We need a speed-control plate for pneumatic quarter-turn actuators. Fitters bolt a 5/2 control valve straight onto the actuator, then find that the damper or ball valve slams one way and crawls the other. This plate goes between the two and lets them set opening and closing speed separately, by hand, under pressure. Slowing one stroke mustn't slow the other, and motion should stay smooth when the load runs ahead. At the slow end they need steps of about 1% of full opening. An adjuster must never come out under pressure, drift with vibration or suffer from 0.5 N m at either end.

Both sides follow VDI/VDE 3845, G 1/4: ports 24 mm apart, and M5 threads 8 mm deep in the actuator on a 24 x 32 mm pattern. The valve uses two of them, on a diagonal, and measures 18 to 19 mm under its screw heads. It brings its own 15 x 2.5 mm O-rings; the actuator's face is flat. The M5 coding pin sits 16 mm above centre, up to 2.5 mm proud, and the valve expects the same from us. Air is 0.5 to 10 bar, filtered, oiled or dry, with a 15 bar proof test, at -20 to 70 °C. Wide open, I want 650 l/min each way from 6 to 5 bar. Keep the plate within 25 mm thick and 45 mm high, 115 mm long with the adjusters wound out, and 200 g with its screws.

We'll sell 3,000 a year. We're a turning and milling shop: no casting dies at that number, and assembly is one person at a bench with a small press.

The designer's answer:

**1. What the air and the fitter do to the plate**

- At 15 bar, each 20 mm seal circle parts the faces with 314 mm² x 1.5 MPa = 471 N, or 942 N for both.
- For the flow I allow a nominal 5.5 mm bore, 23.8 mm², and no section below 23.2 mm². A 5 mm bore, with sections near 19.5 mm², would probably be too little, as the check against the brief shows.
- A forced adjuster sees 0.5 N m at both ends of travel.

**2. Throttle the air that leaves**

Throttling the supply would also slow a stroke, but a load that runs ahead then meets no back pressure and jumps. I throttle the exhaust and let supply air bypass the throttle. Each channel therefore has a needle and a check valve in parallel.

**3. Two throttles end to end**

Bores from the top edge, in line with the ports, would put one of them through a fixing screw. They would also need about 28.5 mm of bore and 21.5 mm of open knob, 50 mm against the 45 allowed. I bore from both short ends instead, on the mid-plane. The block is 64 x 40 x 20 mm, and 3.8 mm of solid metal remains between the drill points.

The 12.6 mm chambers set the thickness. At 20 mm, 1.8 mm remains under the actuator-side recess, about 1.3 mm at the small dimple in its floor, and 1.5 mm under the valve-side pocket. At 18 mm the pocket would have only 0.5 mm. Hoop stress at the thin crown is about 1.5 MPa x 6.3 / 1.3 = 7 MPa, low for 6061-T6.

Air enters inboard from the valve through a 6.5 mm hole and leaves outboard to the actuator through a 6 mm hole. The pocket and recess carry it sideways from the port centres.

**4. A loose ring as the check valve**

A spring-loaded ball could do this, but each channel would need another bore, a plug and a spring, and the spring adds an opening pressure. A lip sealing on the 12.6 mm chamber would have to squeeze through the M12 thread's core of about 10.9 mm.

I use a flat NBR ring, 6.9 x 10.8 x 1.5 mm, round the needle's seat sleeve. Exhaust air presses it over the gap between a 9.7 mm bore and an 8 mm flange, with 0.55 mm overlap on each. Supply air lifts it 1 mm. The annular gap gives π/4 x (9.7² - 8²) = 23.6 mm², and the lift opens π x 9.7 x 1 = 30 mm².

**5. A needle that is fine when slow and can't escape**

The needle has an M5.5 x 0.5 thread and 6 mm of travel, so twelve turns. Its 4° cone beds in a matching seat. The first turn opens about π x 5.5 x 0.5 x sin 4° = 0.60 mm², and a quarter turn is 0.6% of the full bore. Cones of 12° and 40° then open quickly, to about 25.6 mm² at the last turn.

A collar on the needle stops against the end of its guide bore. It has to enter from the inner end, which a blind bore in the block prevents. The needle therefore goes into a separate cartridge, closed behind it by the seat sleeve. At 15 bar the needle is pushed out with 31.2 mm² x 1.5 MPa = 47 N, which the thread holds with 6 mm engaged even when open.

The lead angle is about 2°, so the thread locks itself; a squeezed O-ring on the collar adds drag. There is no lock nut to forget.

**6. Keeping a forced knob's load inside the cartridge**

Forced shut, the needle pushes the sleeve inward with an estimated 260 N at most. A rim 1 mm long, rolled in behind the sleeve, holds it. Adding 15 bar over the whole 9.7 mm bore, 111 N, makes 371 N. The rim bears on the sleeve's step, π/4 x (8.5² - 8.1²) = 5.2 mm², with 71 MPa. A push-out test must prove the thin root of the rim. The cartridge is CW617N brass, with less lead than C360, but its cold ductility is limited: whether the rim bends without cracking is to be tested.

Forced open, the knob tries to unscrew the cartridge. I tighten it to 3 N m with threadlocker, against the 0.5 N m.

**7. Knobs that overlap the cartridge**

A solid 13 mm knob beyond the cartridge's hexagon would make the plate 124 mm long when open. Mine has a 10 mm cup that slides over the hexagon: 95 mm shut, 107 mm open. Two knurled bands, 14 mm across, give the grip.

Only the last 3 mm of the cartridge is hexagonal; the rest outside the block is round, 9.4 mm across. With a hexagon all the way, an open knob would uncover most of it, and a spanner there could unscrew the cartridge under pressure, so that it flies out. Mine starts 7 mm from the block, and the skirt of a fully open knob stands 6.5 mm from it, so the hexagon is always covered.

**8. Sealing and clamping the stack**

The 15 x 2.5 mm face rings sit in recesses 19.6 mm across, whose walls grip them during fitting. A depth of 1.9 mm squeezes them 24% once the faces meet metal to metal. The valve's rings seal on flat lands round 13.5 mm pockets.

M5 x 45 screws engage 6 to 7 mm. At 4 N m each clamps with about 4 / (0.2 x 0.005) = 4 kN. That is 280 MPa in the thread, so the stainless screws must be ordered in strength class 70.

**Making the pieces**

- Body, 6061-T6: sawn slices of extruded bar, so the outline is ready. Mill both faces, drill, bore, tap, tumble and anodise. It needs stock drill sizes and each stepped bore cut in one set-up.
- Knob, 6061-T6: turned, knurled, reamed and anodised. The knurl's roots must stay above the plain diameter.
- Needle, C360 brass: turned in one chucking against a centre in its tip, with thread relief.
- Cartridge, CW617N brass: bores and threads in one chucking, then the hexagon is milled.
- Seat sleeve, C360 brass: both seats turned with the press-fit spigot, then cross-drilled in a jig.
- Check seal, NBR: pressed in a simple rubber mould.
- Bought: six O-rings, two fixing screws and an M5 x 8 set screw as coding pin.

**Assembly**

1. Grease the needle's O-ring, fit it, and screw the needle into the cartridge from the inner end.
2. Press in the seat sleeve and roll the rim behind it.
3. Fit the cartridge O-ring, then stretch the dry check seal over the sleeve's flange.
4. Screw both cartridges into the body with threadlocker.
5. Back the needles off their seats and press on the knobs.
6. Fit the coding pin, 2 mm proud, and the face rings.
7. Test for leaks and flow, shut the needles lightly, and pack with the screws.

**Check against the brief**

- Separate strokes, free supply: met by layout; smoothness to be tested on an actuator.
- Steps of 1%: met, 0.6% a quarter turn at the slow end.
- Adjuster captive: met. The collar stops the needle, about 5.4 mm of M12 thread holds the cartridge against 200 N at 15 bar, and the knob keeps the hexagon out of a spanner's reach at every position.
- Drift with vibration, and turning by hand under pressure: to be tested.
- 0.5 N m at both ends: to be tested. The 4° cone may stick after being forced; if it does, a shoulder must stop the needle before the cone wedges. Forced open, only a 0.8 mm lip of the collar, between its O-ring groove and the thread relief, meets the stop. Its bending is still to be calculated, and the collar lengthened if the lip is too weak.
- Interfaces: met. Ports are 24 mm apart, the screw holes are 5.5 mm, and the coding hole is 3 mm deep for a 2.5 mm pin.
- 0.5 to 10 bar, 15 bar proof, -20 to 70 °C: to be tested, above all the check seal at 0.5 bar and in the cold. Oiled air suits NBR; in dry air the needle's O-ring relies on its grease, so its wear needs a test too.
- 650 l/min: to be measured before release. I estimate 760 supplying and 720 exhausting. Exhaust air passes the actuator-side hole, the cross holes, the open needle, its seat and the valve-side hole. In series they act as 1 / √(1/28.3² + 1/28.3² + 1/25.6² + 1/23.8² + 1/33.2²) = 12.2 mm², at about 59 l/min per mm². With several sections near 19.5 mm² it would be only 600, and enlarging one would gain little. All therefore have at least 1.1 x 19.5 x 650 / 600 = 23.2 mm², which leaves a tenth for errors in my estimate. That may not be enough: 59 l/min is the ideal figure, without the jet's contraction at drilled edges. The losses at these edges must be worked out before release; if they take more than a tenth, the seat, cross holes, check gap and air holes must grow.
- Size: met, 20 mm thick (22 over the coding pin), 40 mm high and 107 mm long when open.
- No casting dies: met; the only mould we need is the check seal's, though 64 x 40 mm bar may need its own extrusion die. Rolling the rim at the bench is to be tested.
- Mass: met, about 177 g (body 113, brass 38, screws 18, knobs 6).

Weak spots I accept:

- The cartridge's thread engages only about half its diameter, because the air hole lies just behind it.
- Only 1.25 mm of metal stands outside each screw hole.
- Valves thicker under the screw heads need longer screws.
- A worn throttle means a new plate.

design.py (build123d, millimetres) builds the pieces and their assembly, and ends with product, the parts list, where each made piece names the folder of its shop programs. Its other words: bodies: what moves as one, the first standing still; joins: how the copies of a body hold; joints: a tree, each at 0 in the pose drawn; holds_by: the pair that keeps a setting, or hand, or load; stops: copies that meet at the end of a range; order: each copy with the way it comes from, and how far; show: about six seconds of the product at work; set: formed after fitting; beside: lies by the product; part_of: the larger machine; yearly: how many are made in a year; spec: the ratings, loads, sizes and flows of such a product.

FILE: design.py
"""NAMUR throttle plate: two one-way needle throttles in a sandwich block."""
from math import atan, degrees, pi, radians, sqrt, tan

from build123d import *


def flare(length, angle):
    """What a cone gains in diameter, at so many degrees a side."""
    return 2 * length * tan(radians(angle))


# Body
LENGTH, THICK, HEIGHT, CORNER_R = 64, 20, 40, 1
END = LENGTH / 2
EDGE = 0.2  # broken edges
CARBIDE_POINT, SPOT_POINT, CENTRE_POINT = 140, 120, 60
# NAMUR faces, VDI/VDE 3845, G 1/4
PORT_X, BOLT_Z, BOLT_HOLE_D = 12, 16, 5.5
RECESS_D, RECESS_DEPTH = 19.6, 1.9  # grips the O-ring's rim, and squeezes it 24% when mounted
FACE_RING_BORE, FACE_CORD = 15, 2.5
CODING_DEPTH, DIMPLE_D = 3, 2.8
AIR_D, OUTLET_X = 6, 16.5
INLET_D, INLET_X, POCKET_D, POCKET_DEPTH = 6.5, 8.6, 13.5, 2.2  # ports of the valve face
PIN_L, PIN_PROUD, PIN_KEY = 8, 2, 2.5  # coding pin, ISO 4026
PIN_TAPPED, PIN_DRILLED = 7.5, 10
# Stepped end bores, by depth from the end face
MOUTH_D = 13
MOUTH_DEPTH = 4  # the cartridge's shoulder
MOUNT_D, MOUNT_PITCH, MOUNT_DEPTH = 12, 1, 12  # ISO 261 M12 x 1
CHAMBER_D, CHECK_DEPTH = 12.6, 19.2  # undercut round the check seal; its floor is the seal's outer seat
BORE_D, BORE_DEPTH, PILOT_D, PILOT_DEPTH = 9.7, 27.5, 8.8, 28.5
CORD, GROOVE_W, GLAND = 1, 1.4, 0.8  # inner O-rings, squeezed 20%
LEAD_L, LEAD_ANGLE = 1, 20  # their lead-ins, ISO 3601-2
LEAD_FLARE = flare(LEAD_L, LEAD_ANGLE)
CHECK_X = END - CHECK_DEPTH

# Knob
KNOB_D, KNOB_L, KNOB_GAP, KNOB_CHAMFER, SKIRT_TAPER = 13, 15, 0.5, 0.5, 2
KNURL_D, KNURL_PITCH, KNURL_DEPTH = 14, 0.8, 0.3  # DIN 82 RAA 0.8
KNURL_TEETH = round(pi * KNURL_D / KNURL_PITCH)
BANDS, BAND_W, BAND_RISE = (4.5, 8.5), 3.2, (KNURL_D - KNOB_D) / 2
STEM_D = 4
CUP_D, CUP_DEPTH, CUP_EDGE = 10, 10.5, 0.1
KNOB_X = END + KNOB_GAP
PLAY, STEM_PRESS, SPIGOT_PRESS = 0.08, 0.02, 0.03  # on the diameter
OVERTRAVEL = 1  # room ahead of knob and collar when the needle is shut

# Cartridge; its head lies under the end face, so that the knob's skirt has room in the mouth
BARREL_L, HEAD_L, HEX_AF = 12, 3.5, 8
BOSS_D, HEX_L = 9.4, 3  # round up to the hexagon, which the knob's skirt covers even when open
RELIEF_D, RELIEF_W, MOUNT_CHAMFER = 10.4, 1.5, 0.6
SPIGOT_D, SPIGOT_L, GUIDE_D = 8.5, 4, 6.3
FEED_D, FEED_PITCH, STROKE = 5.5, 0.5, 6  # ISO 261 M5.5 x 0.5
COLLAR_L = 3
RIM_D, RIM_L = 9.5, 1  # rolled in behind the sleeve's spigot
SPIGOT_DEPTH = RIM_L + SPIGOT_L
HEAD_Z = BARREL_L - HEAD_L
CARTRIDGE_X = END - MOUTH_DEPTH - HEAD_Z
CARTRIDGE_L = KNOB_X + CUP_DEPTH - OVERTRAVEL - CARTRIDGE_X
BOSS_L = CARTRIDGE_L - BARREL_L - HEX_L
GUIDE_DEPTH = SPIGOT_DEPTH + OVERTRAVEL + COLLAR_L + STROKE

# Check seal and seat sleeve; the seal's two seats lie level within 0.1, and it overlaps each by 0.55
SEAL_D, SEAL_BORE, SEAL_T, SEAL_LIFT = 10.8, 6.9, 1.5, 1  # passes clear through the mounting thread's core
FLANGE_D, SLIDE_D, STOP_D, FLANGE_W = 8, 6.7, 9.5, 0.8  # the seal's inner seat, guide and stop
NECK_D, SLEEVE_BORE, CROSS_D, CROSS_LAND = 8.1, 6.5, 3, 0.3
ORIFICE_D, SEAT_L, SEAT_TAPER = 5.5, 1.2, 4  # the needle's seat is a cone, degrees a side
SEAT_D = ORIFICE_D + flare(SEAT_L, SEAT_TAPER)
SLEEVE_X = CHECK_X - FLANGE_W
SLEEVE_L = CARTRIDGE_X + SPIGOT_DEPTH - SLEEVE_X
STOP_Z = FLANGE_W + SEAL_T + SEAL_LIFT
SEAT_Z = STOP_Z + FLANGE_W
CROSS_Z, SPIGOT_Z = SEAT_Z + CROSS_LAND + CROSS_D / 2, SLEEVE_L - SPIGOT_L

# Needle, by distance from its tip; it stands shut. Three cones open 0.6 mm2 a turn at first, and the full bore at the last turn
TIP_IN_SEAT, MID_Z, FINE_Z, SHANK_Z = 5, 1.5, 3, 6.5
TIP_TAPER, MID_TAPER = 40, 12  # degrees a side
CENTRE_D = 1.5
UNDERCUT_D, UNDERCUT_W, FEED_CHAMFER = 4.7, 1.5, 0.3
SHANK_D = SEAT_D + flare(SHANK_Z - TIP_IN_SEAT, SEAT_TAPER)
FINE_D = SEAT_D - flare(TIP_IN_SEAT - FINE_Z, SEAT_TAPER)
MID_D = FINE_D - flare(FINE_Z - MID_Z, MID_TAPER)
NOSE = [(MID_D - flare(MID_Z, TIP_TAPER), 0), (MID_D, MID_Z), (FINE_D, FINE_Z), (SHANK_D, SHANK_Z)]  # diameter, z
NEEDLE_X = SLEEVE_X + SEAT_Z - TIP_IN_SEAT
COLLAR_Z = CARTRIDGE_X + SPIGOT_DEPTH + OVERTRAVEL - NEEDLE_X
STEM_Z = KNOB_X + CUP_DEPTH - NEEDLE_X
NEEDLE_L = KNOB_X + KNOB_L - NEEDLE_X
OPEN = 360 * STROKE / FEED_PITCH

# They suit a 22 mm valve with sunk heads, 18 to 19 under the head, and enter the pad's 8 deep threads by 6 to 7
SCREW_D, SCREW_PITCH, SCREW_L, SCREW_POINT = 5, 0.8, 45, 0.6
SCREW_HEAD_D, SCREW_HEAD_L, SCREW_HEAD_R, SCREW_KEY, SOCKET_DEPTH = 8.5, 5, 0.5, 4, 2.8
SCREW_THREAD_L, SCREW_NECK_D = 22, 4.5
SCREWS_AT = [(15.5, -63.5, 51), (22.5, -57.5, 54)]  # x, y, heading
SCREW_LEAN = degrees(atan((SCREW_HEAD_D - SCREW_D) / 2 / (SCREW_L - SCREW_POINT)))

UP = (Align.CENTER, Align.CENTER, Align.MIN)
DOWN = (Align.CENTER, Align.CENTER, Align.MAX)
UNDERSIDE = Plane.XY.rotated((180, 0, 0))


def point_length(d, angle):
    return d / 2 / tan(radians(angle / 2))


def pair(x, y=0):
    return [(x, y), (-x, -y)]


def drilled(d, depth):
    """A blind hole below z = 0 that ends in the drill's point."""
    with BuildPart() as hole:
        with BuildSketch(Plane.XZ):
            Polygon((0, 0), (0, -depth - point_length(d, CARBIDE_POINT)), (d / 2, -depth), (d / 2, 0), align=None)
        revolve(axis=Axis.Z)
    return hole.part


def groove(root_d, z, width):
    """The room of a turned groove that starts at z."""
    with BuildPart() as ring:
        with BuildSketch(Plane.XY.offset(z)):
            Circle(root_d)
            Circle(root_d / 2, mode=Mode.SUBTRACT)
        extrude(amount=width)
    return ring.part


def rim(builder, z):
    """The largest circular edge at height z."""
    return builder.edges().filter_by(GeomType.CIRCLE).filter_by_position(Axis.Z, z - 0.01, z + 0.01).sort_by(SortBy.RADIUS)[-1]


def make_body():
    actuator_face = Plane.XZ.offset(THICK / 2)
    valve_face = Plane((0, THICK / 2, 0), x_dir=(-1, 0, 0), z_dir=(0, 1, 0))
    end_faces = [Plane((side * END, 0, 0), x_dir=(0, 0, 1), z_dir=(side, 0, 0)) for side in (1, -1)]
    coding_hole = drilled(BOLT_HOLE_D, CODING_DEPTH)
    pin_hole = drilled(SCREW_D - SCREW_PITCH, PIN_DRILLED)
    end_hole = drilled(PILOT_D, PILOT_DEPTH)
    chamber = Pos(0, 0, -CHECK_DEPTH) * Cylinder(CHAMBER_D / 2, CHECK_DEPTH - MOUNT_DEPTH, align=UP)
    with BuildPart() as body:
        with BuildSketch(Plane.XZ):
            RectangleRounded(LENGTH, HEIGHT, CORNER_R)
        extrude(amount=THICK / 2, both=True)
        # Screw holes, O-ring recesses and port pockets
        with Locations(actuator_face):
            with Locations(*pair(PORT_X, BOLT_Z)):
                Hole(BOLT_HOLE_D / 2)
            with Locations(*pair(PORT_X)):
                Hole(RECESS_D / 2, RECESS_DEPTH)
        with Locations(valve_face), Locations(*pair(PORT_X)):
            Hole(POCKET_D / 2, POCKET_DEPTH)
        by_y = body.edges().group_by(Axis.Y)
        chamfer(by_y[0] + by_y[-1], EDGE)
        # Air holes, dimples and coding holes
        with Locations(actuator_face):
            with Locations(*pair(OUTLET_X)):
                Hole(AIR_D / 2, THICK / 2)
            with Locations((0, BOLT_Z)):
                add(coding_hole, mode=Mode.SUBTRACT)
                CounterSinkHole(BOLT_HOLE_D / 2, BOLT_HOLE_D / 2 + EDGE, CODING_DEPTH, 90)
        with Locations(actuator_face.offset(-RECESS_DEPTH)), Locations(*pair(PORT_X)):
            Cone(0, DIMPLE_D / 2, point_length(DIMPLE_D, SPOT_POINT), align=DOWN, mode=Mode.SUBTRACT)
        with Locations(valve_face):
            with Locations(*pair(INLET_X)):
                Hole(INLET_D / 2, THICK / 2)
            with Locations((0, BOLT_Z)):
                add(pin_hole, mode=Mode.SUBTRACT)
                CounterSinkHole(SCREW_D / 2, SCREW_D / 2 + EDGE, PIN_TAPPED, 90)
        # Cartridge bores
        with Locations(*end_faces):
            add(end_hole, mode=Mode.SUBTRACT)
            Hole(BORE_D / 2, BORE_DEPTH)
            add(chamber, mode=Mode.SUBTRACT)
            Hole(MOUNT_D / 2, MOUNT_DEPTH)
            CounterSinkHole(MOUTH_D / 2, (MOUTH_D + LEAD_FLARE) / 2, MOUTH_DEPTH, 2 * LEAD_ANGLE)
    return body.part


def make_knob():
    with BuildPart() as knob:
        Cylinder(KNOB_D / 2, KNOB_L, align=UP)
        chamfer(rim(knob, KNOB_L), KNOB_CHAMFER)
        chamfer(rim(knob, 0), KNOB_CHAMFER, SKIRT_TAPER, reference=knob.faces().sort_by(Axis.Z)[0])
        # Two bands of straight knurl
        with BuildSketch(Plane.ZX), Locations(*[(z, KNOB_D / 2) for z in BANDS]):
            Trapezoid(BAND_W, BAND_RISE, 45, align=Align.MIN)
        revolve(axis=Axis.Z)
        with BuildSketch(), PolarLocations(KNURL_D / 2, KNURL_TEETH):
            RegularPolygon(KNURL_DEPTH, 4)
        extrude(amount=KNOB_L, mode=Mode.SUBTRACT)
        # The cup covers the cartridge's hexagon; its floor seats on the needle's shoulder
        Cylinder(CUP_D / 2, CUP_DEPTH, align=UP, mode=Mode.SUBTRACT)
        for face, edge in ((Plane.XY.offset(KNOB_L), EDGE), (UNDERSIDE.offset(-CUP_DEPTH), CUP_EDGE)):
            with Locations(face):
                CounterSinkHole(STEM_D / 2, STEM_D / 2 + edge, counter_sink_angle=90)
    return knob.part


def make_needle():
    """The fine cone beds in the seat when shut; the collar stops under the thread when open."""
    with BuildPart() as needle:
        with BuildSketch(Plane.XZ):
            Polygon((0, 0), *[(d / 2, z) for d, z in NOSE], (SHANK_D / 2, COLLAR_Z), (0, COLLAR_Z), align=None)
        revolve(axis=Axis.Z)
        Cone(CENTRE_D / 2, 0, point_length(CENTRE_D, CENTRE_POINT), align=UP, mode=Mode.SUBTRACT)
        with Locations((0, 0, COLLAR_Z)):
            Cylinder((GUIDE_D - PLAY) / 2, COLLAR_L, align=UP)
            Cylinder(FEED_D / 2, STEM_Z - COLLAR_Z, align=UP)
            Cylinder((STEM_D + STEM_PRESS) / 2, NEEDLE_L - COLLAR_Z, align=UP)  # knurled under the knob, drawn plain
        add(groove(GUIDE_D - 2 * GLAND, COLLAR_Z + (COLLAR_L - GROOVE_W) / 2, GROOVE_W), mode=Mode.SUBTRACT)
        add(groove(UNDERCUT_D, COLLAR_Z + COLLAR_L, UNDERCUT_W), mode=Mode.SUBTRACT)
        chamfer(rim(needle, STEM_Z), FEED_CHAMFER)
        chamfer(rim(needle, NEEDLE_L), EDGE)
    return needle.part


def make_cartridge(rim_bore=NECK_D):
    """The rim is turned with the spigot's bore, and rolled down onto the sleeve's neck after fitting."""
    with BuildPart() as cartridge:
        Cylinder(sqrt(RIM_D**2 - SPIGOT_D**2 + rim_bore**2) / 2, RIM_L, align=UP)
        with Locations((0, 0, RIM_L)):
            Cylinder(MOUNT_D / 2, HEAD_Z - RIM_L, align=UP)
        with Locations((0, 0, HEAD_Z)):
            Cylinder((MOUTH_D - PLAY) / 2, HEAD_L, align=UP)
        chamfer(rim(cartridge, RIM_L), MOUNT_CHAMFER)
        with Locations((0, 0, BARREL_L)):
            Cylinder(BOSS_D / 2, BOSS_L, align=UP)
        with BuildSketch(Plane.XY.offset(BARREL_L + BOSS_L)):
            RegularPolygon(HEX_AF / 2, 6, major_radius=False)
        extrude(amount=HEX_L)
        add(groove(RELIEF_D, HEAD_Z - RELIEF_W, RELIEF_W), mode=Mode.SUBTRACT)
        add(groove(MOUTH_D - 2 * GLAND, HEAD_Z + (HEAD_L - GROOVE_W) / 2, GROOVE_W), mode=Mode.SUBTRACT)
        # Sleeve seat, seal bore with its lead-in, and needle thread
        with Locations(UNDERSIDE):
            CounterBoreHole(FEED_D / 2, rim_bore / 2, RIM_L)
        with Locations((0, 0, RIM_L)):
            Cylinder(SPIGOT_D / 2, SPIGOT_L, align=UP, mode=Mode.SUBTRACT)
        with Locations(UNDERSIDE.offset(-SPIGOT_DEPTH)):
            CounterSinkHole(GUIDE_D / 2, (GUIDE_D + LEAD_FLARE) / 2, GUIDE_DEPTH - SPIGOT_DEPTH, 2 * LEAD_ANGLE)
    return cartridge.part


def make_seat_sleeve():
    with BuildPart() as sleeve:
        Cylinder(FLANGE_D / 2, STOP_Z, align=UP)
        with Locations((0, 0, STOP_Z)):
            Cylinder(STOP_D / 2, FLANGE_W, align=UP)
            Cylinder(NECK_D / 2, SPIGOT_Z - STOP_Z, align=UP)
        with Locations((0, 0, SPIGOT_Z)):
            Cylinder((SPIGOT_D + SPIGOT_PRESS) / 2, SPIGOT_L, align=UP)
        chamfer(rim(sleeve, SLEEVE_L), EDGE)
        # The check seal slides between the seat flange and the stop
        add(groove(SLIDE_D, FLANGE_W, SEAL_T + SEAL_LIFT), mode=Mode.SUBTRACT)
        # Bore, needle seat and cross holes
        with Locations((0, 0, SLEEVE_L)):
            Hole(SLEEVE_BORE / 2, SLEEVE_L - SEAT_Z)
        with Locations((0, 0, SEAT_Z)):
            CounterSinkHole(ORIFICE_D / 2, SEAT_D / 2, SEAT_Z, 2 * SEAT_TAPER)
        with Locations((0, 0, CROSS_Z)), Locations(Plane.XZ, Plane.YZ):
            Hole(CROSS_D / 2)
    return sleeve.part


def make_check_seal():
    """Flat valve ring, 80 Shore A, ISO 3302-1 M1: exhaust air presses it over the gap between body and sleeve, supply air lifts it to its stop."""
    with BuildPart() as seal:
        Cylinder(SEAL_D / 2, SEAL_T, align=UP)
        Hole(SEAL_BORE / 2)
    return seal.part


def make_o_ring(bore, cord):
    with BuildPart() as ring:
        Torus((bore + cord) / 2, cord / 2)
    return ring.part


def make_fixing_screw():
    with BuildPart() as screw:
        Cylinder(SCREW_HEAD_D / 2, SCREW_HEAD_L, align=UP)
        Cylinder(SCREW_D / 2, SCREW_L, align=DOWN)
        fillet(rim(screw, SCREW_HEAD_L), SCREW_HEAD_R)
        chamfer(rim(screw, -SCREW_L), SCREW_POINT)
        add(groove(SCREW_NECK_D, SCREW_THREAD_L - SCREW_L, SCREW_PITCH), mode=Mode.SUBTRACT)  # run-out of the rolled thread
        with BuildSketch(Plane.XY.offset(SCREW_HEAD_L)):
            RegularPolygon(SCREW_KEY / 2, 6, major_radius=False)
        extrude(amount=-SOCKET_DEPTH, mode=Mode.SUBTRACT)
        with Locations((0, 0, SCREW_HEAD_L - SOCKET_DEPTH)):
            Cone(0, SCREW_KEY / 2 - EDGE, point_length(SCREW_KEY, CARBIDE_POINT), align=DOWN, mode=Mode.SUBTRACT)
    return screw.part


def make_coding_pin():
    with BuildPart() as pin:
        Cylinder(SCREW_D / 2, PIN_L, align=DOWN)
        chamfer([rim(pin, 0), rim(pin, -PIN_L)], SCREW_POINT)
        with BuildSketch():
            RegularPolygon(PIN_KEY / 2, 6, major_radius=False)
        extrude(amount=-SOCKET_DEPTH, mode=Mode.SUBTRACT)
    return pin.part


if __name__ == "__main__":
    body, knob, needle = make_body(), make_knob(), make_needle()
    cartridge, sleeve, check_seal = make_cartridge(), make_seat_sleeve(), make_check_seal()
    face_ring = make_o_ring(FACE_RING_BORE, FACE_CORD)
    cartridge_ring = make_o_ring(MOUTH_D - 2 * GLAND, CORD)  # both inner rings are stretched 4% onto their grooves' roots
    needle_ring = make_o_ring(GUIDE_D - 2 * GLAND, CORD)
    screw, pin = make_fixing_screw(), make_coding_pin()
    centre = Pos(0, 0, HEIGHT / 2)
    ends = [centre * Rot(0, 90, 0), centre * Rot(0, -90, 0)]
    assembly = Compound(children=[
        centre * body,  # Body-1
        *[end * Pos(0, 0, CARTRIDGE_X) * cartridge for end in ends],  # Cartridge
        *[end * Pos(0, 0, END - MOUTH_DEPTH + HEAD_L / 2) * cartridge_ring for end in ends],  # Cartridge O-ring
        *[end * Pos(0, 0, SLEEVE_X) * sleeve for end in ends],  # Seat sleeve
        *[end * Pos(0, 0, CHECK_X) * check_seal for end in ends],  # Check seal
        *[end * Pos(0, 0, NEEDLE_X) * needle for end in ends],  # Needle
        *[end * Pos(0, 0, NEEDLE_X + COLLAR_Z + COLLAR_L / 2) * needle_ring for end in ends],  # Needle O-ring
        *[end * Pos(0, 0, KNOB_X) * knob for end in ends],  # Knob
        *[centre * Pos(x, RECESS_DEPTH - (THICK + FACE_CORD) / 2, 0) * Rot(90, 0, 0) * face_ring for x in (PORT_X, -PORT_X)],  # Face O-ring
        centre * Pos(0, THICK / 2 + PIN_PROUD, BOLT_Z) * Rot(-90, 0, 0) * pin,  # Coding pin-1
        *[Pos(x, y, SCREW_HEAD_D / 2) * Rot(0, 0, heading) * Rot(90 - SCREW_LEAN, 0, 0) * screw for x, y, heading in SCREWS_AT],  # Fixing screw
    ])

CHANNELS = [(1, 1, "right needle"), (2, -1, "left needle")]  # copy number, side, joint
CHECKS = {1: "right check", 2: "left check"}
OUTLET, INLET = (OUTLET_X, RECESS_DEPTH + 1 - THICK / 2), (INLET_X, THICK / 2 - POCKET_DEPTH - 1)  # x, y just inside the air holes
product = {
    "name": "NAMUR throttle plate with knurled knobs",
    "yearly": 3000,
    "part_of": "pneumatic actuator with a NAMUR control valve",
    "pieces": {
        "Body": {"folder": "body", "material": "aluminium 6061-T6", "finish": "anodised aluminium",
                 "threads": [{"male": False, "d": MOUNT_D, "pitch": MOUNT_PITCH, "from": [s * (END - MOUTH_DEPTH), 0, 0], "to": [s * (END - MOUNT_DEPTH), 0, 0]} for s in (1, -1)]},
        "Knob": {"folder": "knob", "material": "aluminium 6061-T6", "finish": "anodised aluminium"},
        "Needle": {"folder": "needle", "material": "brass C360", "finish": "brass",
                   "threads": [{"male": True, "d": FEED_D, "pitch": FEED_PITCH, "from": [0, 0, COLLAR_Z + COLLAR_L + UNDERCUT_W], "to": [0, 0, STEM_Z]}]},
        "Cartridge": {"folder": "cartridge", "material": "brass CW617N", "finish": "brass", "set": True,
                      "threads": [{"male": True, "d": MOUNT_D, "pitch": MOUNT_PITCH, "from": [0, 0, RIM_L], "to": [0, 0, HEAD_Z - RELIEF_W]},
                                  {"male": False, "d": FEED_D, "pitch": FEED_PITCH, "from": [0, 0, GUIDE_DEPTH], "to": [0, 0, CARTRIDGE_L]}]},
        "Seat sleeve": {"folder": "seat_sleeve", "material": "brass C360", "finish": "brass"},
        "Check seal": {"folder": "check_seal", "material": "rubber NBR", "finish": "black rubber"},
        "Face O-ring": {"bought": "ORING 15x2.5", "material": "rubber NBR"},
        "Cartridge O-ring": {"bought": "ORING 11x1", "material": "rubber NBR"},
        "Needle O-ring": {"bought": "ORING 4.5x1", "material": "rubber NBR"},
        "Fixing screw": {"bought": "ISO4762 M5x45", "material": "stainless steel 304", "finish": "stainless steel"},
        "Coding pin": {"bought": "ISO4026 M5x8", "material": "stainless steel 304", "finish": "stainless steel"},
    },
    "bodies": {"block": [], **{joint: [f"Needle-{n}", f"Needle O-ring-{n}", f"Knob-{n}"] for n, s, joint in CHANNELS},
               **{check: [f"Check seal-{n}"] for n, check in CHECKS.items()}},
    "joins": [
        *[[f"Needle-{n}", f"Knob-{n}", "press"] for n in (1, 2)],
        *[[f"Cartridge-{n}", f"Seat sleeve-{n}", "crimp"] for n in (1, 2)],  # a press fit with the rim rolled in behind it
        *[[f"Face O-ring-{n}", "Body-1", "press"] for n in (1, 2)],  # gripped by its recess, and picked out by hand
        *[[copy, "Body-1", "glue"] for copy in ("Cartridge-1", "Cartridge-2", "Coding pin-1")],  # screwed in with threadlocker
    ],
    "joints": [
        *[{"name": joint, "type": "screw", "on": "block", "moves": joint, "at": [s * END, 0, HEIGHT / 2], "axis": [s, 0, 0],
           "pitch": FEED_PITCH, "range": [0, OPEN], "holds_by": [f"Needle O-ring-{n}", f"Cartridge-{n}"]} for n, s, joint in CHANNELS],
        *[{"name": CHECKS[n], "type": "slide", "on": "block", "moves": CHECKS[n], "at": [s * CHECK_X, 0, HEIGHT / 2], "axis": [s, 0, 0],
           "range": [0, SEAL_LIFT], "holds_by": "load"} for n, s, joint in CHANNELS],
    ],
    "stops": [
        *[{"joint": joint, "at": at, "between": [f"Needle-{n}", f"{stop}-{n}"]}
          for n, s, joint in CHANNELS for at, stop in ((0, "Seat sleeve"), (OPEN, "Cartridge"))],
        *[{"joint": check, "at": at, "between": [f"Check seal-{n}", stop]}
          for n, check in CHECKS.items() for at, stop in ((0, "Body-1"), (SEAL_LIFT, f"Seat sleeve-{n}"))],
    ],
    # Needles, cartridges and pin are screwed along their moves, and the knobs go on with the needles backed off
    "order": [
        {"put": ["Body-1"]},
        *[step for n, s, joint in CHANNELS for step in (
            {"group": f"throttle {n}", "steps": [
                {"put": [f"Needle-{n}"]},
                {"put": [f"Needle O-ring-{n}"], "from": [-s, 0, 0], "travel": 20},
                {"put": [f"Cartridge-{n}"], "from": [s, 0, 0], "travel": 30},
                {"put": [f"Seat sleeve-{n}"], "from": [-s, 0, 0], "travel": 20},
                {"put": [f"Cartridge O-ring-{n}"], "from": [s, 0, 0], "travel": 20},
                {"put": [f"Check seal-{n}"], "from": [-s, 0, 0], "travel": 10}]},
            {"put": [f"@throttle {n}"], "from": [s, 0, 0], "travel": 30},
            {"put": [f"Knob-{n}"], "from": [s, 0, 0], "travel": 20})],
        {"put": ["Coding pin-1"], "from": [0, 1, 0], "travel": 15},
        {"put": ["Face O-ring-1", "Face O-ring-2"], "from": [0, -1, 0], "travel": 15},
        {"put": ["Fixing screw-1", "Fixing screw-2"], "from": [0, 0, 1], "travel": 20},
    ],
    "show": [{"move": {"right needle": OPEN, "left check": SEAL_LIFT}, "seconds": 2},
             {"move": {"left needle": OPEN, "left check": 0, "right check": SEAL_LIFT}, "seconds": 2},
             {"move": {"right needle": 0, "left needle": 0, "right check": 0}, "seconds": 2}],
    "beside": ["Fixing screw-1", "Fixing screw-2"],
    "spec": {
        "mates": [["Body-1", "NAMUR valve", [0, -THICK / 2, HEIGHT / 2], [0, -1, 0]],
                  ["Body-1", "NAMUR pad", [0, THICK / 2, HEIGHT / 2], [0, 1, 0]]],
        "loads": [{"in": "Body-1", "bar": 15},  # proof pressure
                  *[{"joint": joint, "newton_metres": 0.5} for n, s, joint in CHANNELS]],  # a knob forced against its stops
        # Exhaust air passes the needle; supply air passes the check seal, even with the needle shut
        "flows": [{"of": "air", "bar": 10, "bore": ORIFICE_D, "open": {valve: lift}, "shut": {valve: 0},
                   "in": [s * start[0], start[1], HEIGHT / 2], "out": [s * end[0], end[1], HEIGHT / 2]}
                  for n, s, joint in CHANNELS
                  for valve, lift, start, end in ((joint, OPEN, OUTLET, INLET), (CHECKS[n], SEAL_LIFT, INLET, OUTLET))],
        "size": [2 * (KNOB_X + KNOB_L), None, HEIGHT],
        "grams": 177,
    },
}
